Subject: Tracked inspection vehicle for hulls and dams

Hello,

We inspect ships' hulls and dam faces for ports and insurers, mostly with divers. We want a tethered underwater vehicle that swims to the wall, turns its belly to it and crawls along it on two tracks while our inspector watches the picture. We need ten a year, run by our own crews from small workboats.

It works in sea water down to 100 m, on steel, aluminium and concrete, upright or overhead. It must hold itself on with at least 700 N, push ahead with 400 N when swimming, and crawl at 0.25 m/s. Average pressure under the tracks must stay below 10 kPa, to spare the hull's paint. We need to see the plating ahead and straight below the nose, lit, and a view astern. It should carry an instrument of 8 kg (25 N in water). If power fails, it must come up by itself.

Please stay within 1,250 x 1,200 x 750 mm and 150 kg. The lifting point takes a one-tonne shackle and must bear 4,000 N. On deck it sees -10 to 55 °C.

It connects to our surface cabinet: 300 V DC, 5.5 kW, a 20 A breaker and RS-485, through a 25 mm tether. A crew with hand tools must be able to change a thruster on the quay within an hour.

We aim at €45,000 to build each one, without money tied up in tooling. Our builder has lathes, machining centres, a large router, sheet metal and welding, and printers. It buys in castings, mouldings, extrusions, rubber, coatings and circuit boards.

Regards,
Operations, hull inspection

# The design

**Staying on a wall that may not be steel**

1. **Thrust holds it on.** Magnets fail on aluminium and concrete, and suction cups leak over weld seams. Propellers work on all three, and it needs them to swim anyway.

2. **Four vertical thrusters, not one.** One propeller of equal disc area would be 310 mm across (2 x 155), take the middle where the electronics belong, and could not tip the vehicle. Four stand 510 x 456 mm apart. At 196 N each they press with 784 N. Their full roll couple is 4 x 196 x 0.255 = 200 N m. Reversed propellers push less, so we count on 140 N m against an estimated righting moment of 85 N m.

3. **Two lengthwise thrusters** at 235 N give 470 N ahead. They stand 894 mm apart, above the tracks and under the float, and also steer.

4. **One thruster design for all six.** This saves drawings and spares; the propeller's hand and the duct's length differ. The propeller is 155 mm across in a 158 mm duct. An ideal ducted propeller needs 410 W for 235 N (T^1.5 / 2√(ρA)). Ours takes 2.7 N m at 2,400 rpm, 680 W, from a motor rated at 2.8 N m. We expect up to 265 N and size shaft and brackets for that. A double-row 3001 bearing takes the thrust.

5. **Oil in the thrusters, air in the track drives.** The 12 mm thruster shaft rubs its seal at 1.5 m/s, too fast for a lip seal to hold back 10 bar for long. A spring, piston and diaphragm therefore keep the oil 0.25 bar above the sea: 31 N on 12.6 cm². The 17 mm track shaft rubs at 0.04 m/s, so two 25 bar lip seals keep that drive dry.

**Crawling without marking the paint**

6. **Smooth polyurethane belts, toothed inside.** Steel links would scratch. Each belt is 85 mm wide over 742 mm between axles: 784 / (2 x 742 x 85) = 6.2 kPa.

7. **Drive.** A 100 W motor and 81:1 gearbox give 17 N m at 40 rpm. On the wheel's 71.3 mm pitch radius that is 238 N a track at 0.30 m/s. With friction of 0.5 and 784 N of thrust the hull can take only 392 N from both, so the belts slip before the motors are overloaded. At 265 N a thruster it takes 530 N, or 19 N m a track: above the rated 17, but below the motors' peak of 36, and the drive modules limit their heating. Two 6003 bearings and an outer bush carry each shaft.

8. **Track sides** are 15 mm anodised aluminium. Between 20 and 55 °C the polyethylene wear strips creep about 2 mm past the plates at the pin farthest from their fixed one. One pin locates each strip, and slots let it slide 2.5 mm each way on the others.

**Weight that floats**

9. **Frame of 20 mm polypropylene plates**, slotted together and bolted into barrel nuts. A 20 kg welded stainless frame would weigh 171 N in water and need some 24 litres more foam. It would also need a jig. The plates locate themselves, which serves the price.

10. **Floats.** The top float covers most of the vehicle and carries the fender. Smaller blocks fill the frame. The vehicle displaces about 135 litres, or 138 kg of sea water, against 135 kg of mass. In the tank we trim it to about 23 N light. The instrument replaces three 1 kg trim weights.

11. **Bail.** Two 50 x 6 mm stainless straps form the eye. Beside the 34 mm hole, 4,000 N gives 4,000 / (2 x 16 x 6) = 21 MPa. Eight M6 screws spread the pull along two plates. A one-tonne shackle, with an 11 mm pin and a 17 mm jaw, fits the eye and its 12 mm of steel.

**One dry pod, drawn from astern**

12. **Pod.** An aluminium tube 180 mm across, 9 mm thick at its seals, sees 1 x 90 / 9 = 10 MPa of hoop stress at 10 bar. A plain 14 mm cap sees about 42 MPa; the ports raise that. All ports are in the rear cap, so cap, tray and boards come out together. Ports at both ends would tie the boards to two caps. The stern frame is two separate outriggers, which leaves the pod's way open.

13. **Supply.** Six thrusters and two tracks take (4,080 + 200) / 0.85 = 5,035 W. With lamps and electronics that is 5.4 kW, or 18 A.

14. **Leads.** Each service has its own pin pattern, so a lamp plug can't enter a thruster's socket. By its pins alone a lamp or thruster plug would also fit the 12 V signal sockets, so its key stands 30° away from theirs. Contacts that are live when parted are female. Screened leads run along the plates on tie mounts. There are no hoses.

**Seeing ahead and straight down**

15. **Camera.** It pans 170° each way and tilts from 10° up to 100° down inside a fixed dome, so no moving seal meets the sea. Tilting 45 g at 15 mm needs 0.007 N m; the servo gives 0.1. With the vehicle on its side the pan axis lies level, and some 100 g at 20 mm need 0.02 N m; its servo gives 0.3. A second camera looks astern.

16. **Lamps.** Two 150 W halogen lamps have shades against glare on the dome. They would overheat in air, so a sea-water switch enables them.

**Making ten a year**

- Routed: polypropylene plates and foam. Inside corners have tool radii, and slots have round reliefs.
- Turned: cans, caps, shafts, ducts, rollers and pod. Seals and bearings sit on turned or ground diameters; your builder lists no grinder, so grinding must be bought in.
- Laser-cut and bent: stainless brackets and shades, with inside radii of one thickness. The bail is then welded.
- Milled: track plates, wheel teeth and heat saddles.
- Printed in nylon: propellers and camera cradle. A mould for 60 propellers a year would tie up the money you want free.
- Bought: motors, gearboxes, bearings, seals, belts, connectors, dome, glass, cameras, anodes and screws.

**Assembly**

1. Build and leak-test thrusters, drives, lamps and camera; fill the thrusters with oil.
2. Slot and bolt the frame together, with its foam blocks and weights.
3. Mount the thrusters, checking each propeller's hand.
4. Fit inner track plates and drives, then wheels and rollers with the belt already round them, then outer plates. Tension the belts.
5. Close the pod, vacuum-test it and slide it in from astern.
6. Add the shelves with their cameras, then lamps, bail and leads.
7. Lower the float over the bail and ducts, and fix it with eight screws. Trim in a tank.

Service: a vertical thruster needs the float off, then one plug and two screws. A lengthwise one comes off outboard, after one plug and two screws. For the pod, take off the float, the stern shelf, the plugs and four screws with their nuts; the upper nuts are reached from above.

**Check against the brief**

- Size: met, about 1,105 x 1,085 x 653 mm over fender, screw heads and eye, within 1,250 x 1,200 x 750.
- Mass: not shown yet. We estimate 135 kg, or 140 kg with the instrument, against 150. It must be worked out again with the chosen foam, and the first vehicle weighed.
- Holding 700 N and pushing 400 N: designed for 784 and 470 N; to be tested.
- Turning belly to the wall: to be tested.
- Crawling at 0.25 m/s: 0.30 m/s at rated load; to be tested on a hull.
- Track pressure: average met, 6.2 kPa, or 8.4 kPa at 265 N a thruster, of the 10 allowed. Peaks under the rollers are to be tested.
- Sea water: zinc anodes guard pod, thrusters and tracks; their life is to be worked out.
- Depth of 100 m: to be tested. The drilled rear cap needs a proof test. The foam grade is the weak spot: ordinary light foam would crush, so a closed-cell grade must be proved at 10 bar. Our mass assumes about 0.3 g/cm³.
- Lift of 4,000 N: to be tested. It is three times the bare weight, 2.9 times with the instrument. The steel above the eye bends over the shackle's pin. As a beam over the 34 mm hole, 7 mm of it would see 4,000 x 34 / 4 / (12 x 7² / 6) = 347 MPa, above the steel's yield of some 205, and the vehicle could drop on the crew. The straps therefore stand 14 mm above the eye, which brings this down to 4,000 x 34 / 4 / (12 x 14² / 6) = 87 MPa. The eye, the bail's welds and its plastic seats all need a proof pull.
- Instrument: 8 kg provided for, if it weighs no more than 25 N in water.
- Rising without power: to be tested; the reserve is small. Its 23 N lift 100 m of tether only if that weighs under 0.23 N a metre in water; a heavier one needs floats of its own. Under a flat hull it stops at the plating, so we must ask you whether the crew may draw it clear by the tether.
- View and light: movement met, since level and straight down lie within 10° up to 100° down; light to be tested. Beyond 70° of tilt the lamps' light is shaded, and a weaker LED ring on the lens takes over.
- Deck temperature: the strips' slots allow for it; other parts to be tested.
- Supply: 18 A is within the 20 A breaker. The vehicle takes 5.4 kW of the 5.5, and the tether's own loss comes on top, so full power is not met: to lose only the 100 W left, 100 m of tether needs cores of 2 x 100 x 0.0175 x 18² / 100 = 11 mm², and its 2.4 mm contacts have 4.5. The control board therefore adds up the supply currents that the drives report, counts 1.2 A more for lamps and electronics, and holds the vehicle to 18 A. That is 300 x 18 = 5.4 kW at the cabinet, whatever the tether loses. When everything runs at once this costs some thrust: 100 m of 4.5 mm² cores lose 2 x 100 x 0.0175 x 18² / 4.5 = 252 W of the thrusters' 4,800, which leaves (1 - 252 / 4,800)^(2/3) = 0.965 of it, or some 756 N down and 453 N ahead. The cap is to be tested on the tether. The link is RS-485, and the 25 mm tether has a way 38 mm high to its inlet.
- Thruster change within an hour: to be tested.
- Price: not costed. The €45,000 stays open until the parts list is priced. One thruster design, self-locating plates and no moulds serve it.

design.py (build123d, millimetres) builds the pieces and their assembly, and ends with product, the parts list, where each made piece names the folder of its shop programs. Its other words: bodies: what moves as one, the first standing still; joins: how the copies of a body hold; joints: a tree, each at 0 in the pose drawn; couples: gears, screws, belts and cables; rolls: how it runs on the floor; order: each copy with the way it comes from, and how far; show: about six seconds of the product at work; along: threaded on before the wire is fixed; yearly: how many are made in a year; spec: the ratings, loads, sizes and flows of such a product; drives: what moves each axis; tools: tool points with their payload; harnesses: wires and cables with their ends, holds and runs, cut to length. Part 1 of 5:

FILE: design.py
"""Tracked hull-inspection ROV: six thrusters, two tracks, a pan-and-tilt camera. The nose points to -y, port is +x."""
from collections import namedtuple
from functools import cache
from math import asin, atan, cos, degrees, hypot, pi, radians, sin, tan

from build123d import *


SIDES = (-1, 1)
PITCH = {3: 0.5, 4: 0.7, 5: 0.8, 6: 1.0, 8: 1.25, 12: 1.5, 24: 1.5}  # M12 and M24 are the fine threads of the connectors
CLEAR = {3: 3.4, 4: 4.5, 5: 5.5, 6: 6.6, 8: 9.0}  # ISO 273, medium
Drilled = namedtuple("Drilled", "at along d depth tap tap_depth sink ream", defaults=(0, 0, 0, False))


def tapped(at, along, size, length, through=False):
    """A tapped hole; a blind one is drilled two pitches past its thread."""
    return Drilled(at, along, round(size - PITCH[size], 2), length + (4 if through else 2) * PITCH[size], size, length + 2 * PITCH[size] * through)


def polar(r, angle, z=0):
    return (r * cos(radians(angle)), r * sin(radians(angle)), z)


def radial(r, angle, z):
    """The mouth and direction of a hole that points at the Z axis."""
    return polar(r, angle, z), polar(-1, angle)


UP, DOWN = (0, 0, 1), (0, 0, -1)
THIRDS, CORNERS, SIXTHS = (0, 120, 240), (45, 135, 225, 315), range(0, 360, 60)

# ---- Float
FLOAT_W, FLOAT_L, FLOAT_CORNER, FLOAT_BOW = 1040, 1066, 200, 1900
FLOAT_Z, CROWN_Z, CROWN_R = 346, 446, 2700
NOSE_Z, NOSE_SLOPE, FLOAT_EDGE, MOUTH_R = 398, 13, 10, 18
PORT_X, PORT_Y, PORT_D = 255, 228, 184
HATCH_L, HATCH_W = 230, 104
FLOAT_SCREW_X, FLOAT_SCREW_YS = 368, (-350, -117, 117, 350)
SLEEVE_D, SLEEVE_HEAD_D, SLEEVE_SEAT_Z, SLEEVE_HEAD = 16, 26, 408, 5
VENT_D, VENTS = 12, ((120, 338), (353, 418))
WELL_X, WELL_D = 250, 130  # well for a transponder, under the deck cover
COVER_D, COVER_T, COVER_RING_ID, COVER_RING_T, COVER_PCD, COVER_LUG = 180, 3, 156, 4, 170, 20
INSERT_D, INSERT_L = 12, 25
CHIN_W, CHIN_TIPS, CHIN_DROP, CHIN_ARCH, CHIN_FLANK_R, CHIN_T = 470, 240, 62, 43, 170, 40
BUMPER_H, BUMPER_DEPTH, BUMPER_GAP, BUMPER_SCREW_X = 40, 22.5, 240, 165
RAIL_W, RAIL_L, RAIL_T, RAIL_SCREW_X = 30, 740, 8, 340

# ---- Frame
PLATE_T, SLOT_PLAY, RELIEF_R, INSIDE_R = 20, 0.3, 5, 6
LONG_X, LONG_L, LONG_Z = 118, 850, 170
MAIN_Y, END_Y, LAP_Z = 117, 290, 296
FRAME_X, FRAME_Z, END_TOP, END_ARCH = 413, 40, 188, 108
BARREL_D, BARREL_HOLE, BARREL_EDGE = 10, 9.9, 20  # cross dowels, their tight holes, and their distance from the plate's edge
LACING_D, LACING_XS, LACING_Z = 6, (246, 272, 324, 350), 172
SHELF_Z, SHELF_Y0, SHELF_Y1, SHELF_SCREW_YS, HANGER_X = 306, 365, 480, (378, 410), 38
MOUNT_L, MOUNT_W, MOUNT_H, MOUNT_FLOOR, NOTCH_X, NOTCH_Z, SILL_XS = 14, 18, 9, 2, 370, 158, (205, 300)  # cable tie mounts
BLOCK_L, BLOCK_H, BLOCK_T, BLOCK_Z, BLOCK_BOLT_Y, BLOCK_BOLT_Z, BLOCK_HOLE = 206, 230, 100, 205, 55, 240, 7  # lower floats
BOW_T, BOW_ROD_YS, BOW_ROD_Z, BOW_ROD_L = 71.8, (-358, -322), 250, 278  # three slabs of foam that carry the drives, lamps and camera
WEIGHT_L, WEIGHT_W, WEIGHT_T, WEIGHT_Y, WEIGHT_Z, WEIGHT_BOLT, WEIGHT_BOLT_Z = 135, 80, 12, 385, 238, 20, 270  # trim weights: three to starboard, one to port
TETHER_WAY_Z, TETHER_WAY_W = 308, 100  # the tether's way from the hatch to its socket; its slack tail is tied down here

# ---- Bail
BAIL_W, BAIL_T, BAIL_GAP, BAIL_BEND = 50, 6, 74, 12
BAIL_FOOT_Z, BAIL_KNEE_Z, BAIL_SLANT, BAIL_TOP, BAIL_FOOT_X = 328, 521, 32, 653, LONG_X - PLATE_T / 2  # 14 mm of steel above the eye
SOLE_L, SOLE_H, SOLE_Z, SOLE_SCREW_YS = 140, 20, 324, (-60, -35, 35, 60)  # spreads a slanting pull along the long plate
EYE_D, EYE_Z, EYE_BOLT_Z, EYE_CORNER = 34, 622, 596, 14
GUSSET_T, GUSSET_Y, GUSSET_W, GUSSET_TOP, GUSSET_KNEE = 4, 18, 58, 462, 424
ANCHOR_W, ANCHOR_H, ANCHOR_ZS, ANCHOR_PIN_Y, ANCHOR_PIN_D, ANCHOR_PIN_L = 45, 30, (431, 497), 10, 8, 60
ANCHOR_EASE = 8  # the edges that the tether's strength member runs over
SPREADER_Z, SPREADER_D = 366, 20  # keeps the legs apart under load

# ---- Tracks: HTD 14M belt, 85 wide, 138 teeth, on wheels of 32 teeth
BELT_PITCH, BELT_TEETH, WHEEL_TEETH, BELT_W, TOOTH_H, TOOTH_R, GUIDE_W, GUIDE_H = 14, 138, 32, 85, 6, 4.55, 10, 10
WHEEL_D, WHEEL_W, WHEEL_RECESS, WHEEL_WEB = 139.8, 86, 120, 28
GROOVE_R, GROOVE_H, GROOVE_FLANK, GROOVE_TIP = 4.86, 6.3, 7, 1.5  # ISO 13050 H14M
WHEEL_Y = (BELT_TEETH - WHEEL_TEETH) * BELT_PITCH / 4
AXLE_Z, SIDE_T, SIDE_H, TRACK_GAP = 74, 15, 94, 92
TRACK_X = FRAME_X + SIDE_T + TRACK_GAP / 2
TRACK_W = TRACK_GAP + 2 * SIDE_T
SIDE_NOSE, SIDE_TAIL = -441, 447
LIGHT_D, LIGHT_YS = 48, (-238, -172, -66, 0, 66, 172, 238)
PIN_D, PIN_SEAT, PIN_Z, SPACER_Y, ROLLER_Y = 12, 4, 34, 268, 95
ROLLER_YS = (-SPACER_Y, -ROLLER_Y, ROLLER_Y, SPACER_Y)
ROLLER_D, ROLLER_TREAD, STRIP_T = 59, 51.8, 11.5  # a roller runs on the belt's rib and guides it between its shoulders
STRIP_SHEET, ROLLER_PLAY = 12, 0.6  # the strips are faced to thickness, and leave a roller this play at each end to grow into when warm and wet
STRIP_SLIDE = 2.5  # one pin locates a strip; on the others it slides each way as it grows and shrinks
FRAME_BOLT_ZS = (0, 32)  # above the axle and clear of the rollers, so that a key reaches them in the finished track
TRACK_ANODE_Y, TRACK_ANODE_Z = 205, 30
AXLE_D, AXLE_END_D, TENSION_SLOT, TENSION_SEAT_Y, HEAD_WINDOW = 20, 14, (308, 385), 397, (14, 22)
BUSH_D, BUSH_SQUARE, HUB_HOLE = 26, 38, 28
SHAFT_D, KEY_W, KEY_L, KEY_FLOOR, KEYWAY_TOP = 14, 5, 25, 4, 9.3  # DIN 6885 keys in wheel and gearbox

# ---- Track drive; z runs outboard from the inner plate's inboard face
DRIVE_D, DRIVE_FLANGE, DRIVE_PCD, DRIVE_NOSE, DRIVE_CAP_D = 60, 78, 69, 46, 68
DRIVE_JOINT, DRIVE_WALL, DRIVE_END, DRIVE_SET_Z, DRIVE_PORT_Z, DRIVE_PORT_R, DRIVE_PORT_LEAN = -10, -25, -180, -142, -165, 31, 20
GEARBOX_D, GEARBOX_FACE, GEARBOX_L, GEARBOX_PCD, MOTOR_L, GEAR_RATIO = 52, -30, 66, 40, 46, 81
MUFF_D, MUFF_Z0, MUFF_Z1, DRIVE_SEAL_D = 28, -26.5, -3, 58.5  # the shaft's socket for the gearbox; the cap's sealing bore
SPACER_BORE, SPACER_PLAY = MUFF_D + 1, 0.1  # a sleeve between the bearings and the can's wall takes the shaft's inward thrust past the gearbox
WEB_Z = TRACK_W / 2 - WHEEL_WEB / 2

# ---- Thruster; z runs from the tail cover to the duct's outlet, and the mounting pads face +x
CAN_D, CAN_BORE, CAN_Z0, CAN_Z1, SPIGOT_L, COLLAR_D = 86, 76, 60, 152, 20, 89
PAD_X, PAD_ZS, CAN_SCREW_ZS = 43.5, (53, 159), (CAN_Z0 + 7, CAN_Z1 - 7)
TAIL_D, TAIL_JOINT_D, TAIL_Z, TAIL_PCD, TAIL_PORT_Z, TAIL_PORT_X, LEAD_R = 64, 73.5, 16, 56, 33, 37, 23.5
TAIL_BORE, HEAD_MOUTH, STATOR_PIN_R, BLEED_X = 74, 78, 33, 43
# The thrust bearing's retainer: a key reaches its screws past the rotor, so that shaft, rotor, bearing and face seal draw out of the head as one
HEAD_FLOOR, THRUST_Z, RETAINER_D, RETAINER_T, RETAINER_PCD, OIL_WAY_R = 141, 143, 60, 2.5, 49, 27
# Oil compensator: the spring's 31 N on 12.6 cm2 hold the oil 0.25 bar above the sea; the piston has 8 mm (10 ml) to give and 5 mm (6 ml) to take
CYLINDER_D, PISTON_D, PISTON_Z0, PISTON_Z1, SPRING_Z = 44, 36, 7.5, 18, 2.5
SPRING_D, SPRING_WIRE, SPRING_COILS, SPRING_FREE, SPRING_L = 22, 1.5, 2, 25.5, 13.5
NECK_D, NECK_Z, NECK_FLAT, HEAD_END, STRUT_Z, STRUT_D, STRUT_L, STRUT_SEAT_D = 48, 175, 23.5, 194, 182, 8, 60, 13.6
DUCT_D, DUCT_BORE, DUCT_Z0, MAIN_DUCT_L, LIFT_DUCT_L = 178, 158, 170, 60, 85
PROP_D, PROP_PITCH, PROP_Z, PROP_L, PROP_PIN_Z, PROP_THREAD_Z, BLADES = 155, 105, 196, 25, 200, 222, 3
PROP_PIN_D, PROP_PIN_L = 4, 24
# The nut clamps a steel sleeve against the shaft's step; the hub lies unclamped between its flange and the washer, where 265 N of thrust are 1.1 MPa at most
PROP_BORE, PROP_SLEEVE_D, PROP_FLANGE_D, PROP_FLANGE_T, PROP_WASHER_D, PROP_WASHER_T = 9, 16, 32, 3, 24, 2
PIN_SLOT_L, PIN_SLOT_W, PIN_SLOT_H = PROP_PIN_L + PROP_PIN_D, PROP_PIN_D + 0.1, PROP_PIN_Z - PROP_Z + PROP_PIN_D / 2 + 0.5
BLADE_ROWS = ((11, 26, 11), (35, 40, 8), (58, 54, 5), (79, 70, 3))  # radius, chord, thickness
LIFT_Z, PUSH_X, PUSH_Y, PUSH_Z = 141, 447, 0, 250
BRACKET_T, BRACKET_EDGE, BRACKET_FOOT, BRACKET_BOLT_X, BRACKET_BOLT_Z = 5, 9, 42, 275, 40
# Four through bolts hold a main thruster: its 265 N pull on an outer one with 350 N, and 1 kN of preload presses the plastic under a washer with 3.5 MPa
PUSH_BOLT_XS, PUSH_BOLT_Z, PUSH_FOOT, PUSH_H, PUSH_TONGUE, PUSH_WASHER_D = (354, 378), 46, 62, 126, 36, 20
PAD_SPAN, PAD_MID = PAD_ZS[1] - PAD_ZS[0], sum(PAD_ZS) / 2
PUSH_EDGE, PUSH_FACE = PUSH_X - PAD_X - BRACKET_T, MAIN_Y - PLATE_T / 2
LIFT_ANODE_Y, PUSH_ANODE_Y = 29, 80
STACK_Z0, STACK_Z1, WINDING = CAN_Z0 + SPIGOT_L + 0.2, CAN_Z1 - SPIGOT_L - 0.8, 5

# ---- Pod; z runs aft from the rear cross plate's aft face
POD_Z, POD_D, POD_BORE, POD_SEAT, POD_SEAT_L, POD_SEAL, POD_L, POD_CAP_T = 195, 180, 160, 161.5, 140, 162, 340, 14
POD_PCD, POD_FLANGE, POD_MOUNT_PCD, POD_GROOVES, ANODE_X, ANODE_DROP = 171, 214, 200, (3.5, 10), 28, 45
TRAY_L, TRAY_T, TRAY_FOOT, TRAY_SCREW_X, TRAY_SCREW_Y, TRAY_TAB = 318, 3, 22, 14, 64, 14
TRAY_GAP_Z, SPACER_H, BOARD_T, BOARD_W, BOARD_EDGE = -200, 8, 1.6, 130, 5
DRIVE_BOARD_L, DRIVE_BOARD_Z, END_BOARD_L, END_BOARD_Z, INLET_X = 120, -128, 104, -264, 21
MODULE_X, MODULE_H, SADDLE_L, SADDLE_BACK, SADDLE_WAY, SADDLE_SCREW_Y, SADDLE_SEAT_X, SADDLE_SEAT_D = 12, 14, 35, 38, 84, 72, 17.5, 8
SADDLE_Z, SADDLE_FACE = DRIVE_BOARD_Z + MODULE_X, TRAY_T / 2 + SPACER_H + BOARD_T + MODULE_H + 1.5  # the gap pad of 2 is squeezed by a quarter
CHANNEL_YS, BACKING_SPAN = (45, 15, -15, -45), 20  # two nylon spacers stand behind each drive module, so that the board can't bow away from the gap pad's 280 N
LANE_YS, POST_H, GROMMET_HOLE, GROMMET_YS, NOSE_GROMMET_Z = (-25, 0, 25), 45, 9, (42, 58), -327  # the looms' lanes along each face of the tray, and their ways through it
COMPASS_X, COMPASS_Y, COMPASS_Z, COMPASS_L, COMPASS_W, COMPASS_SCREW_Y = -44, -30, -333, 32, 22, 12  # the attitude unit stands in the corner farthest from the 300 V side
# Ports in the rear cap, round the tether's; y points down, so the water switch stands higher than the lamps
TETHER_THREAD, MOTOR_PORT_X, MOTOR_PORT_YS, INNER_PORT_R, OUTER_PORT_X, OUTER_PORT_Y = 24, 30, (-59, -30, 30, 59), 42, 60, 25
POD_PORTS = {"Tether socket": [(0, 0)],
             "Pod socket": [(s * MOTOR_PORT_X, s * y) for s in SIDES for y in MOTOR_PORT_YS[:3]],
             "Pod track socket": [(s * MOTOR_PORT_X, s * MOTOR_PORT_YS[3]) for s in SIDES],
             "Pod lamp socket": [(OUTER_PORT_X, -s * OUTER_PORT_Y) for s in SIDES],
             "Pod signal socket": [(-INNER_PORT_R, 0), (-OUTER_PORT_X, -OUTER_PORT_Y), (0, INNER_PORT_R)],
             "Depth sensor": [(-OUTER_PORT_X, OUTER_PORT_Y)],
             "Water switch": [(0, -INNER_PORT_R)],
             "Relief valve": [(INNER_PORT_R, 0)]}

# ---- Camera; z runs up from the dome's centre
CAMERA_Y, CAMERA_Z, CAMERA_D, CAMERA_BORE, CAMERA_JOINT, CAMERA_PORT_Z, CAMERA_PORT_R = 435, 123, 100, 90, 142, 156, 47
CAMERA_TOP = SHELF_Z - CAMERA_Z
DOME_R, DOME_WALL, RING_THREAD, RING_Z = 45, 4, 98, 21  # the glass is clear up to the ring, 43 degrees above the level lens
DOME_SEAT, CAMERA_MOUTH = RING_Z + 8, CAMERA_BORE + 2
DECK_Z, DECK_T, DECK_PCD, PAN_D, PAN_L, PAN_PCD, HORN_PCD = 122, 3, 74, 44, 40, 34, 22
YOKE_Z, YOKE_X, YOKE_W, YOKE_T, TILT_D, TILT_PCD, TILT_HORN_PCD, BLOCK_CAMERA = 73, 33, 26, 2, 26, 18, 10, 26
REAR_CAMERA_D, REAR_CAMERA_L, REAR_CAMERA_Z = 50, 90, 262

# ---- Lamps; z runs outboard from the shade
LAMP_Y, LAMP_Z, LAMP_D, LAMP_BORE, LAMP_L, LAMP_CAP_L, LAMP_DIP = -402, 182, 52, 42, 150, 12, 42
WINDOW_Z, WINDOW_L, WINDOW_W, WINDOW_R, WINDOW_FLOOR = 68, 92, 36, 5, 9  # open from level to 86 degrees down
SHADE_T, SHADE_DROP, SHADE_TOP, SHADE_L, SHADE_SLOPE, SHADE_W, SHADE_FRONT = 2, 31, 60, 60, 30, 56, -20
SHADE_SCREWS = ((25, 29), (25, 47))  # aft of and above the lamp's axis
LAMP_PIN_D, LAMP_PIN_L, LAMP_PIN_R, LAMP_PIN_OUT = 4, 10, 18, 1.8  # a dowel in the foot, opposite the window, stands in the shade and keeps the lamp's aim

# ---- Half sections of the turned pieces: diameter, z, and a chamfer or (with a chamfer of 0) a radius.
#      Bores
SLEEVE_L = SLEEVE_SEAT_Z - FLOAT_Z
FLOAT_SLEEVE = [(9, 0), (SLEEVE_D - 0.2, 0, 0.5), (SLEEVE_D - 0.2, SLEEVE_L), (SLEEVE_HEAD_D - 1.5, SLEEVE_L),
                (SLEEVE_HEAD_D - 1.5, SLEEVE_L + SLEEVE_HEAD, 0.5), (9, SLEEVE_L + SLEEVE_HEAD)]
DECK_INSERT = [(0, -INSERT_L), (INSERT_D - 0.2, -INSERT_L, 1), (INSERT_D - 0.2, 0, 0.3), (0, 0)]
BAIL_SPREADER = [(0, -BAIL_GAP / 2), (SPREADER_D, -BAIL_GAP / 2, 0.5), (SPREADER_D, BAIL_GAP / 2, 0.5), (0, BAIL_GAP / 2)]


def groove(d, root, z, width):
    """The four corners of a groove in diameter d, from z onward; a negative width runs back."""
    return [(d, z), (root, z), (root, z + width), (d, z + width)]


# Each can's mouth is wider than its O-ring, which so passes the screw holes untouched and is squeezed by a cone beyond them
SPIGOT_PLAY = 0.08
TAIL_SPIGOT, SPIGOT_D, HEAD_SPIGOT = (d - SPIGOT_PLAY for d in (TAIL_BORE, CAN_BORE, HEAD_MOUTH))
THRUSTER_CAN = [(CAN_BORE, CAN_Z0, 0.5), (CAN_D, CAN_Z0, 0.4), (CAN_D, CAN_Z1, 0.4), (HEAD_MOUTH, CAN_Z1, 0.5), (HEAD_MOUTH, CAN_Z1 - 10.5), (CAN_BORE, CAN_Z1 - 13),
                (CAN_BORE, STACK_Z0), (TAIL_BORE, STACK_Z0), (TAIL_BORE, CAN_Z0 + 13), (CAN_BORE, CAN_Z0 + 10.5)]
THRUSTER_TAIL = [(49, TAIL_Z), (TAIL_JOINT_D, TAIL_Z), (COLLAR_D, 34, 0, 55), (COLLAR_D, CAN_Z0, 0.4), (SPIGOT_D, CAN_Z0), (SPIGOT_D, CAN_Z0 + 10.2), (TAIL_SPIGOT, CAN_Z0 + 11.2),
                 *groove(TAIL_SPIGOT, 70, 73.5, 3.15), (TAIL_SPIGOT, CAN_Z0 + SPIGOT_L, 0.8), (62, CAN_Z0 + SPIGOT_L), (62, 73),
                 (22.01, 73, 0.5), (22.01, 66), (18, 66), (18, 60), (CYLINDER_D, 60), (CYLINDER_D, TAIL_Z + 1.2), (49, TAIL_Z + 1.2)]
SEAL_FACE_Z = 171
THRUSTER_HEAD = [(62, CAN_Z1 - SPIGOT_L), (SPIGOT_D, CAN_Z1 - SPIGOT_L, 0.8), *groove(SPIGOT_D, 72, 135.35, 3.15), (SPIGOT_D, CAN_Z1 - 11.2), (HEAD_SPIGOT, CAN_Z1 - 10.2),
                 (HEAD_SPIGOT, CAN_Z1), (COLLAR_D, CAN_Z1, 0.4), (COLLAR_D, 166, 0, 3), (NECK_D, NECK_Z), (NECK_D, 187), (42, HEAD_END), (22, HEAD_END, 0.5), (22, 187),
                 (13, 187), (13, SEAL_FACE_Z + 6), (23, SEAL_FACE_Z + 6), (23, SEAL_FACE_Z), (24, SEAL_FACE_Z - 1.5), (24, 155), (28, 155),
                 (28, HEAD_FLOOR, 0.5), (62, HEAD_FLOOR)]
RETAINER_Z = HEAD_FLOOR - RETAINER_T
BEARING_RETAINER = [(24, RETAINER_Z, 0.3), (RETAINER_D, RETAINER_Z), (RETAINER_D, HEAD_FLOOR), (27.9, HEAD_FLOOR), (27.9, THRUST_Z, 0.3), (24, THRUST_Z)]
TAIL_COVER = [(0, 0), (TAIL_D, 0, 0, 1), (TAIL_D, 5), (TAIL_JOINT_D, TAIL_Z - 1), (TAIL_JOINT_D, TAIL_Z), (CYLINDER_D, TAIL_Z, 0.5), (CYLINDER_D, SPRING_Z), (0, SPRING_Z)]
PISTON = [(SPRING_D + 1, PISTON_Z0, 0.5), (PISTON_D, PISTON_Z0, 0.5), (PISTON_D, PISTON_Z1, 0, 1.5), (0, PISTON_Z1), (0, SPRING_Z + SPRING_L), (SPRING_D + 1, SPRING_Z + SPRING_L)]
THRUSTER_SEATS = TAIL_SEAT, THRUST_SEAT, THRUSTER_LAND, PROP_SEAT = 10.01, 12.01, 11.97, PROP_BORE - 0.03  # ground: two bearing seats, m5, the seal's land and the propeller's seat
THRUSTER_SHAFT = [(0, 66), (TAIL_SEAT, 66, 0.5), (TAIL_SEAT, 73), (13.95, 73, 0.4), (13.95, 131), (16, 131), (16, THRUST_Z), (THRUST_SEAT, THRUST_Z), (THRUST_SEAT, 155),
                  (11.5, 155), (11.5, 156.1), (THRUSTER_LAND, 156.1), (THRUSTER_LAND, PROP_Z, 0.4), (PROP_SEAT, PROP_Z), (PROP_SEAT, PROP_THREAD_Z - 3, 0.2),
                  (6.3, PROP_THREAD_Z - 3), (6.3, PROP_THREAD_Z), (8, PROP_THREAD_Z), (8, 235, 0.9), (0, 235)]
PROP_SLEEVE = [(PROP_BORE, 0), (PROP_FLANGE_D, 0, 0.3), (PROP_FLANGE_D, PROP_FLANGE_T, 0.3), (PROP_SLEEVE_D, PROP_FLANGE_T), (PROP_SLEEVE_D, PROP_L, 0.4), (PROP_BORE, PROP_L)]


def duct_section(length):
    """A Kort nozzle: bell mouth, parallel throat, short diffuser."""
    end = DUCT_Z0 + length
    return [(DUCT_BORE + 9, DUCT_Z0, 0, 2.5), (DUCT_D, DUCT_Z0, 0, 2), (DUCT_D, 195, 0, 100), (DUCT_D - 5, end, 0, 1.5), (DUCT_BORE + 4, end, 0, 1.5),
            (DUCT_BORE, 221, 0, 20), (DUCT_BORE, 183, 0, 25)]


MAIN_DUCT, LIFT_DUCT = duct_section(MAIN_DUCT_L), duct_section(LIFT_DUCT_L)
DRIVE_HEAD = [(35, -20, 0.5), (51.92, -20, 0.8), *groove(51.92, 49, -17, 2.65), (51.92, DRIVE_JOINT), (DRIVE_FLANGE, DRIVE_JOINT, 0.4),
              (DRIVE_FLANGE, 0, 0.4), (DRIVE_NOSE - 0.2, 0), (DRIVE_NOSE - 0.2, 44, 1), (30, 44, 0.5), (30, 30), (18, 30), (18, 23), (26, 23), (26, 20), (35, 20)]
BEARING_SPACER = [(SPACER_BORE, DRIVE_WALL + SPACER_PLAY), (32.4, DRIVE_WALL + SPACER_PLAY), (32.4, -20), (34.9, -20, 0.3), (34.9, 0, 0.3), (SPACER_BORE, 0, 1.2)]
DRIVE_CAN = [(53, -152, 0.5), (DRIVE_SEAL_D - 0.08, -152, 0.5), *groove(DRIVE_SEAL_D - 0.08, 56.1, -150.3, 2), (DRIVE_SEAL_D - 0.08, -146.2),
             (DRIVE_D, -145.4), *groove(DRIVE_D, 58, DRIVE_SET_Z - 2.1, 4.2),
             (DRIVE_D, DRIVE_JOINT - 6), (DRIVE_FLANGE, DRIVE_JOINT - 6, 0.4), (DRIVE_FLANGE, DRIVE_JOINT, 0.4), (52, DRIVE_JOINT, 1),
             (52, DRIVE_WALL), (SPACER_BORE, DRIVE_WALL), (SPACER_BORE, GEARBOX_FACE + 3.2), (32, GEARBOX_FACE + 3.2), (32, GEARBOX_FACE), (53, GEARBOX_FACE)]
DRIVE_CAP = [(0, DRIVE_END), (DRIVE_CAP_D, DRIVE_END, 1.5), (DRIVE_CAP_D, -137, 0.5), (DRIVE_D + 0.1, -137, 0.8), (DRIVE_D + 0.1, -145.8),
             (DRIVE_SEAL_D, -147.8), (DRIVE_SEAL_D, -152), (44, -152), (44, DRIVE_END + 4), (0, DRIVE_END + 4)]
DRIVE_SEATS = DRIVE_SEAT, DRIVE_LAND = 17.01, 16.97  # ground: the bearings' seat, m5, and the seals' land
DRIVE_SHAFT = [(SHAFT_D, MUFF_Z0, 0.5), (MUFF_D, MUFF_Z0, 0.5), (MUFF_D, -2), (22, -1), (22, 0), (DRIVE_SEAT, 0), (DRIVE_SEAT, 20), (16.2, 20), (16.2, 21.1),
               (DRIVE_LAND, 21.1), (DRIVE_LAND, WEB_Z, 0.4), (SHAFT_D - 0.03, WEB_Z),
               *groove(SHAFT_D - 0.03, 13.4, WEB_Z + WHEEL_WEB, 1.1), (SHAFT_D - 0.03, 112, 1), (0, 112), (0, MUFF_Z1), (SHAFT_D, MUFF_Z1)]
OUTER_BUSH = [(SHAFT_D + 0.2, -12, 0.5), (68, -12, 0.5), (68, 0), (HUB_HOLE - 0.2, 0), (HUB_HOLE - 0.2, 5, 0.5), (SHAFT_D + 0.2, 5)]


def wheel_section(bore):
    rim, web = WHEEL_W / 2, WHEEL_WEB / 2
    return [(WHEEL_RECESS, -rim, 0.5), (WHEEL_D, -rim), *groove(WHEEL_D, WHEEL_D - 2 * GUIDE_H - 1.5, -GUIDE_W / 2 - 1, GUIDE_W + 2), (WHEEL_D, rim),
            (WHEEL_RECESS, rim, 0.5), (WHEEL_RECESS, web), (bore, web, 0.4), (bore, -web, 0.4), (WHEEL_RECESS, -web)]


DRIVE_WHEEL, IDLER = wheel_section(SHAFT_D), wheel_section(BUSH_D)
BUSH_L = (TRACK_GAP - WHEEL_WEB) / 2 - 0.4
IDLER_BUSH = [(AXLE_D, -13.5), (BUSH_D + 0.08, -13.5, 0.6), (BUSH_D + 0.08, 0), (34, 0), (34, BUSH_L, 0.5), (AXLE_D, BUSH_L, 0.5)]
IDLER_AXLE = [(0, -TRACK_W / 2), (AXLE_END_D - 0.1, -TRACK_W / 2, 0.5), (AXLE_END_D - 0.1, -TRACK_GAP / 2), (AXLE_D - 0.2, -TRACK_GAP / 2, 0.5),
              (AXLE_D - 0.2, TRACK_GAP / 2, 0.5), (AXLE_END_D - 0.1, TRACK_GAP / 2), (AXLE_END_D - 0.1, TRACK_W / 2, 0.5), (0, TRACK_W / 2)]
PIN_HALF, ROLLER_HALF = TRACK_GAP / 2 + PIN_SEAT, TRACK_GAP / 2 - STRIP_T - ROLLER_PLAY
TRACK_PIN = [(0, -PIN_HALF), (PIN_D - 0.15, -PIN_HALF, 0.5), (PIN_D - 0.15, PIN_HALF, 0.5), (0, PIN_HALF)]
ROLLER = [(PIN_D, -ROLLER_HALF), (ROLLER_D, -ROLLER_HALF, 2), *groove(ROLLER_D, ROLLER_TREAD, -GUIDE_W / 2 - 0.5, GUIDE_W + 1),
          (ROLLER_D, ROLLER_HALF, 2), (PIN_D, ROLLER_HALF)]
POD_TUBE = [(POD_SEAL, -POD_L, 1), (POD_D, -POD_L, 0.4), (POD_D, 0, 0.4), (POD_SEAL, 0, 1), (POD_SEAL, -20), (POD_SEAT, -21), (POD_SEAT, -POD_SEAT_L),
            (POD_BORE, -POD_SEAT_L - 2), (POD_BORE, 22 - POD_L), (POD_SEAL, 20 - POD_L)]


def pod_cap_section(flange):
    spigot = POD_SEAL - 0.1
    return [(148, -18, 0.5), (spigot, -18, 1), *[p for z in POD_GROOVES[::-1] for p in groove(spigot, 157.2, -z - 4.15, 4.15)], (spigot, 0),
            (flange, 0, 0.4), (flange, POD_CAP_T, 0.4), (0, POD_CAP_T), (0, 0), (148, 0)]


POD_FRONT_CAP, POD_REAR_CAP = pod_cap_section(POD_D - 0.6), pod_cap_section(POD_FLANGE)
CAMERA_CAN = [(CAMERA_BORE, DOME_SEAT, 0.5), (RING_THREAD, DOME_SEAT, 0.8), (RING_THREAD, DOME_SEAT + 8), (96.4, DOME_SEAT + 8), (96.4, DOME_SEAT + 11), (CAMERA_D, DOME_SEAT + 11),
              (CAMERA_D, CAMERA_JOINT, 0.4), (CAMERA_MOUTH, CAMERA_JOINT, 0.5), (CAMERA_MOUTH, CAMERA_JOINT - 10.5), (CAMERA_BORE, CAMERA_JOINT - 13),
              *groove(CAMERA_BORE, 93, DOME_SEAT + 17.65, -2.65)]
CAMERA_SPIGOT, CAMERA_STEP = CAMERA_BORE - SPIGOT_PLAY, CAMERA_MOUTH - SPIGOT_PLAY
CAMERA_CAP = [(60, DECK_Z), (CAMERA_SPIGOT, DECK_Z, 0.8), *groove(CAMERA_SPIGOT, 86, DECK_Z + 3.35, 3.15), (CAMERA_SPIGOT, CAMERA_JOINT - 11.2), (CAMERA_STEP, CAMERA_JOINT - 10.2),
              (CAMERA_STEP, CAMERA_JOINT), (CAMERA_D, CAMERA_JOINT, 0.4), (CAMERA_D, CAMERA_TOP, 1), (0, CAMERA_TOP), (0, 170), (60, 170)]
DOME_RING = [(2 * DOME_R + 0.6, RING_Z), (103, RING_Z, 1.5), (103, DOME_SEAT + 10.5, 0.4), (RING_THREAD, DOME_SEAT + 10.5), (RING_THREAD, DOME_SEAT - 1), (98.4, DOME_SEAT - 1),
             (98.4, DOME_SEAT - 4), (2 * DOME_R + 0.6, DOME_SEAT - 4)]
LAMP_BODY = [(0, 0), (LAMP_D, 0, 1), (LAMP_D, LAMP_L, 0.4), (LAMP_BORE, LAMP_L, 0.5), (LAMP_BORE, 14), (0, 14)]
LAMP_CAP = [(16, 124), (33.8, 124, 0.8), *groove(33.8, 31, 128, 2.65), (33.8, 137), (LAMP_BORE - 0.08, 137, 0.4), (LAMP_BORE - 0.08, LAMP_L),
            (LAMP_D, LAMP_L, 0.4), (LAMP_D, LAMP_L + LAMP_CAP_L, 2), (0, LAMP_L + LAMP_CAP_L), (0, LAMP_L), (16, LAMP_L)]

# ---- Holes
SEAT_D, FILL_SEAT_D, BLEED_SEAT_D = 26, 17, 11  # spot faces under a connector, a fill valve and a bleed screw, with room for a socket spanner
SINK = {3: 6.9, 4: 9.2, 6: 13.6}  # ISO 10642 heads
DECK_TILT = degrees(asin(WELL_X / CROWN_R))
DECK = Location((WELL_X, 0, CROWN_Z - CROWN_R * (1 - cos(radians(DECK_TILT)))), (0, DECK_TILT, 0))
DECK_SCREWS = [DECK * Pos(polar(COVER_PCD / 2, a)) for a in CORNERS]
BUMPER_TURN = degrees(asin(BUMPER_SCREW_X / FLOAT_BOW))
BOW_CENTRES = Vector(FLOAT_W / 2 - FLOAT_BOW, 0), Vector(0, FLOAT_L / 2 - FLOAT_BOW)
BOW_HALF_SPAN = (BOW_CENTRES[1] - BOW_CENTRES[0]) / 2
CORNER_CENTRE = BOW_CENTRES[0] + BOW_HALF_SPAN + Vector(UP).cross(BOW_HALF_SPAN.normalized()) * ((FLOAT_BOW - FLOAT_CORNER) ** 2 - BOW_HALF_SPAN.length ** 2) ** 0.5
BUMPER_RUN = [place for e in SIDES for place in (Pos(0, e * (FLOAT_L / 2 - FLOAT_BOW)) * Rot(0, 0, -e * BUMPER_TURN) * Pos(0, e * FLOAT_BOW) * Rot(-e * 90, 0, 0),
                                                 Pos(CORNER_CENTRE.X, e * CORNER_CENTRE.Y) * Rot(0, 0, -e * 45) * Pos(0, e * FLOAT_CORNER) * Rot(-e * 90, 0, 0))]  # at each end and corner
BUMPER_SCREWS = [Rot(0, 0, half) * Pos(0, 0, FLOAT_Z + BUMPER_H / 2) * place for half in (0, 180) for place in BUMPER_RUN]
FLOAT_HOLES = [Drilled(tuple(at.position), tuple(-Plane(at).z_dir), d, depth)
               for places, d, depth in ((DECK_SCREWS, INSERT_D, INSERT_L), (BUMPER_SCREWS, 3.5, 28)) for at in places]
CAN_HOLES = [Drilled(*radial(CAN_D / 2, a, z), CLEAR[4], 7, sink=SINK[4]) for z in CAN_SCREW_ZS for a in THIRDS]
TAIL_PAD_HOLES = [tapped(*radial(PAD_X, 0, PAD_ZS[0]), 6, 13), tapped(*radial(TAIL_PORT_X, 0, TAIL_PORT_Z), 12, 16, True)]
TAIL_FILL_HOLE = [tapped(*radial(TAIL_PORT_X, 180, TAIL_PORT_Z), 6, 16, True)]
TAIL_HOLES = [*[tapped(*radial(SPIGOT_D / 2, a, CAN_SCREW_ZS[0]), 4, 8.5) for a in THIRDS], *[tapped(polar(TAIL_PCD / 2, a + 30, TAIL_Z), UP, 3, 10) for a in THIRDS]]
TAIL_EARTH_HOLE = [tapped((0, 16, 60), UP, 3, 7)]
TAIL_LEAD_HOLE = [Drilled((-LEAD_R, 0, 73), DOWN, 12, 22)]
STATOR_PIN_HOLE = [Drilled((0, STATOR_PIN_R, CAN_Z0 + SPIGOT_L), DOWN, 2.05, 3)]
BLEED_HOLE = [tapped(*radial(BLEED_X, 180, PAD_ZS[1]), 5, 9.5)]
BLEED_WAYS = [Drilled(*radial(BLEED_X, 180, PAD_ZS[1]), 3.5, BLEED_X - 11), Drilled((-OIL_WAY_R, 0, HEAD_FLOOR), UP, 3, PAD_ZS[1] - HEAD_FLOOR)]  # from the seal's room and the winding's
HEAD_PAD_HOLES = [tapped(*radial(PAD_X, 0, PAD_ZS[1]), 6, 13)]
HEAD_HOLES = [*[tapped(*radial(HEAD_SPIGOT / 2, a, CAN_SCREW_ZS[1]), 4, 9.5) for a in THIRDS],
              *[tapped(*radial(NECK_FLAT, a, STRUT_Z), 6, 12.7)._replace(depth=13.8) for a in CORNERS]]  # drilled short, to keep a wall round the shaft's bore
RETAINER_THREADS = [tapped(polar(RETAINER_PCD / 2, a + 30, HEAD_FLOOR), UP, 3, 8.5) for a in THIRDS]
RETAINER_HOLES = [Drilled((*h.at[:2], RETAINER_Z), UP, CLEAR[3], RETAINER_T + 1, sink=SINK[3]) for h in RETAINER_THREADS]
RETAINER_OIL_HOLES = [Drilled(polar(OIL_WAY_R, a + 60, RETAINER_Z), UP, 3, RETAINER_T + 1) for a in THIRDS]  # one of them always lies over the bleed way
TAIL_COVER_HOLES = [Drilled((*h.at[:2], 0), UP, CLEAR[3], TAIL_Z + 1) for h in TAIL_HOLES[3:]]
SEA_HOLE = [Drilled((0, 0, 0), UP, 5, SPRING_Z + 1)]
LIFT_ANODE_HOLE = [tapped((0, LIFT_ANODE_Y, 0), (1, 0, 0), 5, BRACKET_T, True)]
PUSH_ANODE_HOLE = [tapped((0, PUSH_FACE - PUSH_ANODE_Y, 0), (1, 0, 0), 5, BRACKET_T, True)]
TRACK_ANODE_HOLES = [tapped((TRACK_ANODE_Y, s * TRACK_ANODE_Z, SIDE_T), DOWN, 5, SIDE_T, True) for s in SIDES]
SHAFT_HOLES = [Drilled(*radial(PROP_SEAT / 2, 0, PROP_PIN_Z), PROP_PIN_D - 0.02, 12, ream=True)]
QUARTERS = range(0, 360, 90)
DUCT_HOLES = [Drilled(*radial(NECK_FLAT + STRUT_L, a, STRUT_Z), STRUT_D + 0.1, 6) for a in QUARTERS]
DRIVE_HEAD_HOLES = [tapped(polar(DRIVE_PCD / 2, a), DOWN, 4, -DRIVE_JOINT, True) for a in range(0, 360, 30)]
DRIVE_CAN_HOLES = [*[Drilled(polar(DRIVE_PCD / 2, a, DRIVE_JOINT), DOWN, CLEAR[4], 7) for a in SIXTHS],
                   *[Drilled(polar(GEARBOX_PCD / 2, a, DRIVE_WALL), DOWN, CLEAR[4], 6) for a in CORNERS]]
DRIVE_CAP_PORT = [tapped(*radial(DRIVE_PORT_R, 0, DRIVE_PORT_Z), 12, 10, True)]
DRIVE_CAP_HOLES = [tapped(*radial(DRIVE_CAP_D / 2, a + 60, DRIVE_SET_Z), 4, 4, True) for a in THIRDS]
CHIP_HOLE = [Drilled(*radial(MUFF_D / 2, 0, MUFF_Z1 - 3), 5.5, 9)]  # the keyway's run-out
OUTER_BUSH_HOLES = [tapped((x * BUSH_SQUARE / 2, y * BUSH_SQUARE / 2, 0), DOWN, 5, 12, True) for x in SIDES for y in SIDES]
WHEEL_HOLES = [Drilled(polar(38, a, WHEEL_WEB / 2), DOWN, 22, WHEEL_WEB + 1) for a in SIXTHS]
TENSION_X = (TRACK_GAP + SIDE_T) / 2
AXLE_HOLES = [tapped(*radial(AXLE_END_D / 2, 0, s * TENSION_X), 6, AXLE_END_D, True) for s in SIDES]
PIN_HOLES = [tapped((0, 0, s * PIN_HALF), (0, 0, -s), 6, 14.5) for s in SIDES]
INSERT_HOLES = [tapped((0, 0, 0), DOWN, 5, 11)]
POD_TUBE_HOLES = [tapped(polar(POD_PCD / 2, a, z), way, 4, 11.5) for z, way in ((0, DOWN), (-POD_L, UP)) for a in SIXTHS]
POD_CAP_HOLES = [Drilled(polar(POD_PCD / 2, a, POD_CAP_T), DOWN, CLEAR[4], POD_CAP_T + 1) for a in SIXTHS]
FRONT_CAP_HOLES = POD_CAP_HOLES + [tapped((s * ANODE_X, -ANODE_DROP, POD_CAP_T), DOWN, 5, 8.5) for s in SIDES]
JACKING_HOLES = [tapped((0, s * POD_PCD / 2, POD_CAP_T), DOWN, 4, POD_CAP_T, True) for s in SIDES]  # two of a cap's screws push it off here
REAR_CAP_HOLES = [*POD_CAP_HOLES, *[Drilled(polar(POD_MOUNT_PCD / 2, a, POD_CAP_T), DOWN, CLEAR[5], POD_CAP_T + 1) for a in CORNERS],
                  *[tapped((*spot, POD_CAP_T), DOWN, TETHER_THREAD if name == "Tether socket" else 12, POD_CAP_T, True) for name, spots in POD_PORTS.items() for spot in spots]]
REAR_CAP_TRAY_HOLES = [tapped((TRAY_SCREW_X, s * TRAY_SCREW_Y, 0), UP, 4, 8.5) for s in SIDES]
REAR_CAP_EARTH_HOLE = [tapped((44, -52, 0), UP, 4, 8.5)]
SADDLE_BOLT_HOLE = [Drilled((SADDLE_SEAT_X, SADDLE_SCREW_Y, SADDLE_L / 2), (-1, 0, 0), CLEAR[4], SADDLE_SEAT_X)]
SADDLE_THREAD = [tapped((TRAY_T / 2, -SADDLE_SCREW_Y, SADDLE_L / 2), (1, 0, 0), 4, 8.5)]
SADDLE_MOUNT_HOLES = [tapped((SADDLE_BACK, y, SADDLE_L / 2), (-1, 0, 0), 3, 7) for y in LANE_YS]
COMPASS_HOLES = [tapped((COMPASS_X, COMPASS_Y + s * COMPASS_SCREW_Y, COMPASS_Z), DOWN, 3, TRAY_T, True) for s in SIDES]
CAMERA_SCREW_Z = CAMERA_JOINT - 7
CAMERA_CAN_HOLES = [Drilled(*radial(CAMERA_D / 2, a, CAMERA_SCREW_Z), CLEAR[4], 7, sink=SINK[4]) for a in THIRDS]
CAMERA_CAP_PORT = [tapped(*radial(CAMERA_PORT_R, 180, CAMERA_PORT_Z), 12, 18, True)]
CAMERA_CAP_HOLES = [*[tapped(*radial(CAMERA_MOUTH / 2, a, CAMERA_SCREW_Z), 4, 9.5) for a in THIRDS], *[tapped(polar(DECK_PCD / 2, a + 60, DECK_Z), UP, 3, 6.5) for a in THIRDS],
                    *[tapped((s * HANGER_X, 0, CAMERA_TOP), DOWN, 6, 15) for s in SIDES]]
LAMP_SCREW_Z, HOLDER_PCD = LAMP_L - 6.5, 22
LAMP_BODY_THREAD = [tapped((0, 0, 0), UP, 8, 14, True)]
LAMP_PIN_HOLE = [Drilled((-LAMP_PIN_R, 0, 0), UP, LAMP_PIN_D - 0.02, 9, ream=True)]
LAMP_BODY_HOLES = [Drilled(*radial(LAMP_D / 2, a + 60, LAMP_SCREW_Z), CLEAR[4], 7, sink=SINK[4]) for a in THIRDS]
LAMP_CAP_THREAD = [tapped((0, 0, LAMP_L + LAMP_CAP_L), DOWN, 12, LAMP_CAP_L, True)]
LAMP_CAP_HOLES = [*[tapped(*radial(LAMP_BORE / 2, a + 60, LAMP_SCREW_Z), 4, 8.5) for a in THIRDS], *[tapped((0, s * HOLDER_PCD / 2, 124), UP, 3, 7) for s in SIDES]]
ANCHOR_HOLES = [*[tapped((s * BAIL_GAP / 2, 0, 0), (-s, 0, 0), 6, 17) for s in SIDES], *[Drilled((0, s * ANCHOR_PIN_Y, ANCHOR_H / 2), DOWN, ANCHOR_PIN_D + 0.1, 12.2) for s in SIDES]]
SPREADER_HOLES = [tapped((0, 0, s * BAIL_GAP / 2), (0, 0, -s), 6, 17) for s in SIDES]
STRAP_HOLES = [*[Drilled((BAIL_GAP / 2 + BAIL_T, 0, z), (-1, 0, 0), CLEAR[6], BAIL_T + 1, sink=SINK[6]) for z in (*ANCHOR_ZS, SPREADER_Z)],
               Drilled((BAIL_T, 0, EYE_BOLT_Z), (-1, 0, 0), CLEAR[6], BAIL_T + 1)]
SOLE_HOLES = [Drilled((0, y, SOLE_H), DOWN, CLEAR[6], SOLE_H + 1, sink=SINK[6]) for y in SOLE_SCREW_YS]
RAIL_HOLES = [*[tapped((0, y, RAIL_T), DOWN, 8, RAIL_T, True) for y in FLOAT_SCREW_YS],
              *[Drilled((RAIL_SCREW_X - FLOAT_SCREW_X, s * MAIN_Y, RAIL_T), DOWN, CLEAR[6], RAIL_T + 1, sink=SINK[6]) for s in SIDES]]


def edge_hole(x, y, way, depth=BARREL_EDGE + 14, d=CLEAR[6], t=PLATE_T):
    """A bolt's way into the edge of a plate."""
    return Drilled((x, y, t / 2), (*way, 0), d, depth)


def mount_holes(a, b, share=0.5):
    """Pilot holes for tie mounts, on the edge that runs anticlockwise from a to b and on its mirror image."""
    run = Vector(b) - Vector(a)
    spot, into = Vector(a) + run * share, Vector(-run.Y, run.X).normalized()
    return [edge_hole(s * spot.X, spot.Y, (s * into.X, into.Y), 16, 2.7) for s in SIDES]


FRONT_FLANK, END_FLANK = ((FRAME_X, AXLE_Z + SIDE_H / 2), (335, 286)), ((FRAME_X, 140), (390, END_TOP))
FRONT_TIES, REAR_TIES = mount_holes(*FRONT_FLANK, 0.2), [edge_hole(s * NOTCH_X, NOTCH_Z, (-s, 0), 16, 2.7) for s in SIDES]
END_TIES, SILL_TIES = mount_holes(*END_FLANK), [edge_hole(x, END_TOP, (0, -1), 16, 2.7) for x in SILL_XS]
TETHER_TIE = [edge_hole(0, TETHER_WAY_Z, (0, -1), 16, 2.7)]
RAIL_Z = FLOAT_Z - RAIL_T
TRACK_BOLTS = [edge_hole(s * FRAME_X, AXLE_Z + z, (-s, 0)) for s in SIDES for z in FRAME_BOLT_ZS]
MAIN_PLATE_BOLTS = TRACK_BOLTS + [edge_hole(s * x, z, (0, -1)) for s in SIDES for x, z in ((LONG_X, LAP_Z), (RAIL_SCREW_X, RAIL_Z))]
PUSH_BOLTS = [(x, e * PUSH_BOLT_Z) for x in PUSH_BOLT_XS for e in SIDES]
RAIL_RELIEFS = [edge_hole(s * FLOAT_SCREW_X, RAIL_Z, (0, -1), 6, 10) for s in SIDES]
LONG_PLATE_BOLTS = [*[edge_hole(s * END_Y, LONG_Z, (0, 1)) for s in SIDES], *[edge_hole(y, SOLE_Z, (0, -1)) for y in SOLE_SCREW_YS]]
SHELF_HALF = LONG_X - PLATE_T / 2
SHELF_BOLTS = [edge_hole(s * SHELF_HALF, y, (-s, 0)) for s in SIDES for y in SHELF_SCREW_YS]
LAP_SEAT_Z = FLOAT_Z - 10
LONG_PLATE_HOLES = [*LONG_PLATE_BOLTS, *[edge_hole(s * MAIN_Y, LAP_SEAT_Z, (0, -1), LAP_SEAT_Z - LAP_Z + 1) for s in SIDES],
                    *[tapped((LAMP_Y + y, LAMP_Z + z, 0), UP, 6, PLATE_T, True) for y, z in SHADE_SCREWS]]
KEEL_HOLES = [edge_hole(s * LONG_X, END_ARCH, (0, 1), LONG_Z - END_ARCH + 1) for s in SIDES]

END_PLATE_HOLES, OUTRIGGER_HOLES = TRACK_BOLTS + END_TIES + KEEL_HOLES, TRACK_BOLTS[2:] + SILL_TIES + KEEL_HOLES[1:]
SIDE_PLATE_HOLES = [edge_hole(SIDE_TAIL, 0, (-1, 0), SIDE_TAIL - y + 2, d, SIDE_T) for d, y in ((10.5, TENSION_SEAT_Y + HEAD_WINDOW[0]), (CLEAR[6], TENSION_SLOT[1]))]
CLAMP_H, CLAMP_SCREW_Y = SHELF_Z - REAR_CAMERA_Z, -36
CLAMP_BOLTS = [edge_hole(s * HANGER_X, CLAMP_H, (0, -1)) for s in SIDES]
CLAMP_HOLES = CLAMP_BOLTS + [edge_hole(18, CLAMP_SCREW_Y, (-1, 0), 37)]


def board_holes(length):
    return [(x * (length / 2 - BOARD_EDGE), y * (BOARD_W / 2 - BOARD_EDGE)) for x in SIDES for y in SIDES]


TRAY_POSTS = [(y, z + x) for z, length in ((DRIVE_BOARD_Z, DRIVE_BOARD_L), (END_BOARD_Z, END_BOARD_L)) for x, y in board_holes(length)]
BACKING_POSTS = [(y, SADDLE_Z + s * BACKING_SPAN / 2) for y in CHANNEL_YS for s in SIDES]
LANE_POSTS = [(y, TRAY_GAP_Z) for y in LANE_YS]
GROMMETS = [*[(y, TRAY_GAP_Z) for y in GROMMET_YS], (0, NOSE_GROMMET_Z)]


# ======== Features that many pieces share
def outline(corners):
    """A sketch through corners (x, y, chamfer, radius)."""
    with BuildSketch() as sketch:
        with BuildLine():
            Polyline([c[:2] for c in corners], close=True)
        make_face()
        for x, y, *ease in corners:
            if ease:
                corner = sketch.vertices().sort_by_distance((x, y, 0))[0]
                chamfer(corner, ease[0]) if ease[0] else fillet(corner, ease[1])
    return sketch.sketch


def half_section(section):
    return outline([(d / 2, *rest) for d, *rest in section])


def turn(section, mode=Mode.ADD):
    """Revolves a half section about Z."""
    revolve(Plane.XZ * half_section(section), Axis.Z, mode=mode)


def both_halves(corners):
    """The corners of a right half, followed by their mirror images."""
    return [*corners, *[(-x, *rest) for x, *rest in corners[::-1]]]


def drill(holes):
    """Cuts holes with their drill points, threads and countersinks."""
    tools = []
    for hole in holes:
        r, mouth = hole.d / 2, max(hole.d, hole.tap, hole.sink) / 2
        steps = [(mouth, hole.tap_depth), (r, hole.tap_depth)] if hole.tap else [(mouth, 0), (r, mouth - r)] if hole.sink else []
        shape = outline([(0, 0), *([] if hole.sink else [(mouth, 0)]), *steps, (r, hole.depth), (0, hole.depth + 0.6 * r)])
        tools.append(Plane(hole.at, z_dir=hole.along) * Solid.revolve((Plane.XZ * shape).face(), 360, Axis.Z))
    add(tools, mode=Mode.SUBTRACT)


def spot_face(r, angle, z, d):
    """A flat seat of diameter d, at r from the Z axis."""
    add(Solid.make_cylinder(d / 2, 20, Plane(polar(r, angle, z), z_dir=polar(1, angle))), mode=Mode.SUBTRACT)


def lap_slot(x, floor, way):
    """A slot for a crossing plate, open toward way."""
    with BuildSketch() as sketch:
        with Locations((x, floor + way * 100)):
            Rectangle(PLATE_T + SLOT_PLAY, 200)
        with Locations([(x + s * (PLATE_T / 2 - 1.5), floor + way * 4) for s in SIDES]):
            Circle(RELIEF_R)
    return sketch.sketch


def barrel_seats(bolts):
    return [Vector(b.at) + Vector(b.along) * BARREL_EDGE for b in bolts]


def round_holes(d, centres, mirrored=False):
    """Cuts circles out of the sketch in hand, on both sides of x = 0 if mirrored."""
    with Locations([(s * tuple(c)[0], tuple(c)[1]) for c in centres for s in (SIDES if mirrored else (1,))]):
        Circle(d / 2, mode=Mode.SUBTRACT)


def turned_piece(section, holes=()):
    with BuildPart() as part:
        turn(section)
        if holes:
            drill(holes)
    return part.part


def angle_section(leg_x, leg_y, t):
    """A bent angle with its outer corner on the origin and an inside radius of one thickness."""
    return outline([(0, 0, 0, 2 * t), (leg_x, 0), (leg_x, t), (t, t, 0, t), (t, leg_y), (0, leg_y)])


# ======== Float
def float_plan():
    """Four bowed sides with round corners."""
    with BuildSketch() as plan:
        Rectangle(2 * FLOAT_W, 2 * FLOAT_L)
        for s in SIDES:
            for centre in ((s * (FLOAT_BOW - FLOAT_W / 2), 0), (0, s * (FLOAT_BOW - FLOAT_L / 2))):
                with Locations(Location(centre, 45)):
                    Circle(FLOAT_BOW, mode=Mode.INTERSECT)
        fillet(plan.vertices(), FLOAT_CORNER)
    return plan.sketch


@cache
def float_skin():
    """The float before its small holes: a crowned deck that falls away at nose and tail, with rounded ports."""
    with BuildPart() as part:
        extrude(Pos(0, 0, FLOAT_Z) * float_plan(), CROWN_Z - FLOAT_Z + 5)
        with BuildSketch(Plane.XZ):
            with Locations((0, CROWN_Z - CROWN_R)):
                Circle(CROWN_R)
        extrude(amount=FLOAT_L, both=True, mode=Mode.INTERSECT)
        for s in SIDES:
            split(bisect_by=Plane(Location((0, s * FLOAT_L / 2, NOSE_Z), (-s * NOSE_SLOPE, 0, 0))), keep=Keep.BOTTOM)
        walls = [f for f in part.faces() if abs(f.normal_at().Z) < 0.01]
        fillet([e for f in walls for e in f.edges() if e.bounding_box().min.Z > FLOAT_Z + 1], FLOAT_EDGE)
        with BuildSketch(Plane.XY.offset(FLOAT_Z)):
            with GridLocations(2 * PORT_X, 2 * PORT_Y, 2, 2):
                Circle(PORT_D / 2)
            SlotOverall(HATCH_L, HATCH_W)
        extrude(amount=CROWN_Z, mode=Mode.SUBTRACT)
        deck = max((f for f in part.faces() if f.normal_at().Z > 0.5), key=lambda f: f.area)
        fillet([e for mouth in deck.inner_wires() for e in mouth.edges()], MOUTH_R)
    return part.part


FLOAT_SCREWS = [(s * FLOAT_SCREW_X, y) for s in SIDES for y in FLOAT_SCREW_YS]
FLOAT_VENTS = [(s * x, e * y) for x, y in VENTS for s in SIDES for e in SIDES]


@cache
def make_float():
    with BuildPart() as part:
        add(float_skin())
        with BuildSketch(Plane.XY.offset(FLOAT_Z)):
            for d, centres in ((SLEEVE_D, FLOAT_SCREWS), (VENT_D, FLOAT_VENTS), (WELL_D, [(WELL_X, 0)])):
                with Locations(centres):
                    Circle(d / 2)
        with BuildSketch(Plane.XY.offset(SLEEVE_SEAT_Z)):
            with Locations(FLOAT_SCREWS):
                Circle(SLEEVE_HEAD_D / 2)
        extrude(amount=CROWN_Z, mode=Mode.SUBTRACT)
        drill(FLOAT_HOLES)
    return part.part


@cache
def make_chin():
    """Lies on its flat back; y = 0 is the face that is bonded to the float."""
    root, tip = CHIN_W / 2, CHIN_TIPS / 2
    with BuildPart() as part:
        with BuildSketch():
            with BuildLine():
                Polyline((-root, -3), (-root, 0), (root, 0), (root, -3))
                RadiusArc((root, -3), (tip, -CHIN_DROP), -CHIN_FLANK_R)
                ThreePointArc((tip, -CHIN_DROP), (0, -CHIN_ARCH), (-tip, -CHIN_DROP))
                RadiusArc((-tip, -CHIN_DROP), (-root, -3), -CHIN_FLANK_R)
            make_face()
            fillet(vertices().group_by(Axis.Y)[0], 3)
        extrude(amount=CHIN_T + 1)
        with Locations(Location((0, 0, CHIN_T - FLOAT_BOW), (90, 0, 0))):
            Cylinder(FLOAT_BOW, 4 * CHIN_DROP, mode=Mode.INTERSECT)
    return part.part


@cache
def make_bumper():
    """A length of D fender, as it lies round the float's port half; both ends are cut on the slant."""
    run = Wire(float_plan().face().split(Plane.YZ.offset(BUMPER_GAP / 2), Keep.TOP).edges().filter_by(GeomType.CIRCLE))
    start, heading = run @ 0, run % 0
    out = Vector(heading.Y, -heading.X) * (1 if start.Y < 0 else -1)
    with BuildPart() as part:
        with BuildSketch(Plane(start, x_dir=out, z_dir=heading)):
            with BuildLine():
                flat, half = BUMPER_DEPTH - BUMPER_H / 2, BUMPER_H / 2
                Polyline((flat, half), (0, half), (0, -half), (flat, -half))
                ThreePointArc((flat, half), (BUMPER_DEPTH, 0), (flat, -half))
            make_face()
        sweep(path=run)
        for s in SIDES:
            x, y = BUMPER_GAP / 2, abs(start.Y)
            extrude(outline([(x - 2, s * (y + 1)), (x + 22, s * (y + 30)), (x - 2, s * (y + 30))]), BUMPER_H, both=True, mode=Mode.SUBTRACT)
        with Locations([place * Pos(0, 0, BUMPER_DEPTH + 1) for place in BUMPER_RUN]):
            CounterBoreHole(2.6, 5, BUMPER_DEPTH - 7, BUMPER_DEPTH + 3)
    return part.part


@cache
def make_float_sleeve():
    return turned_piece(FLOAT_SLEEVE)


@cache
def make_float_rail():
    with BuildPart() as part:
        with BuildSketch():
            Rectangle(RAIL_W, RAIL_L)
            with Locations([(RAIL_SCREW_X - FLOAT_SCREW_X + 4, s * MAIN_Y) for s in SIDES]):
                Rectangle(34, RAIL_W)
            fillet(vertices(), 8)
        extrude(amount=RAIL_T)
        drill(RAIL_HOLES)
    return part.part


@cache
def make_deck_insert():
    return turned_piece(DECK_INSERT, INSERT_HOLES)


def deck_plate(thickness, opening=0):
    with BuildPart() as part:
        with BuildSketch():
            Circle(COVER_D / 2)
            with PolarLocations(COVER_PCD / 2, 4, CORNERS[0]):
                Circle(COVER_LUG / 2)
                Circle(CLEAR[5] / 2, mode=Mode.SUBTRACT)
            if opening:
                Circle(opening / 2, mode=Mode.SUBTRACT)
        extrude(amount=thickness)
    return part.part


@cache
def make_deck_cover():
    return deck_plate(COVER_T)


@cache
def make_deck_ring():
    return deck_plate(COVER_RING_T, COVER_RING_ID)
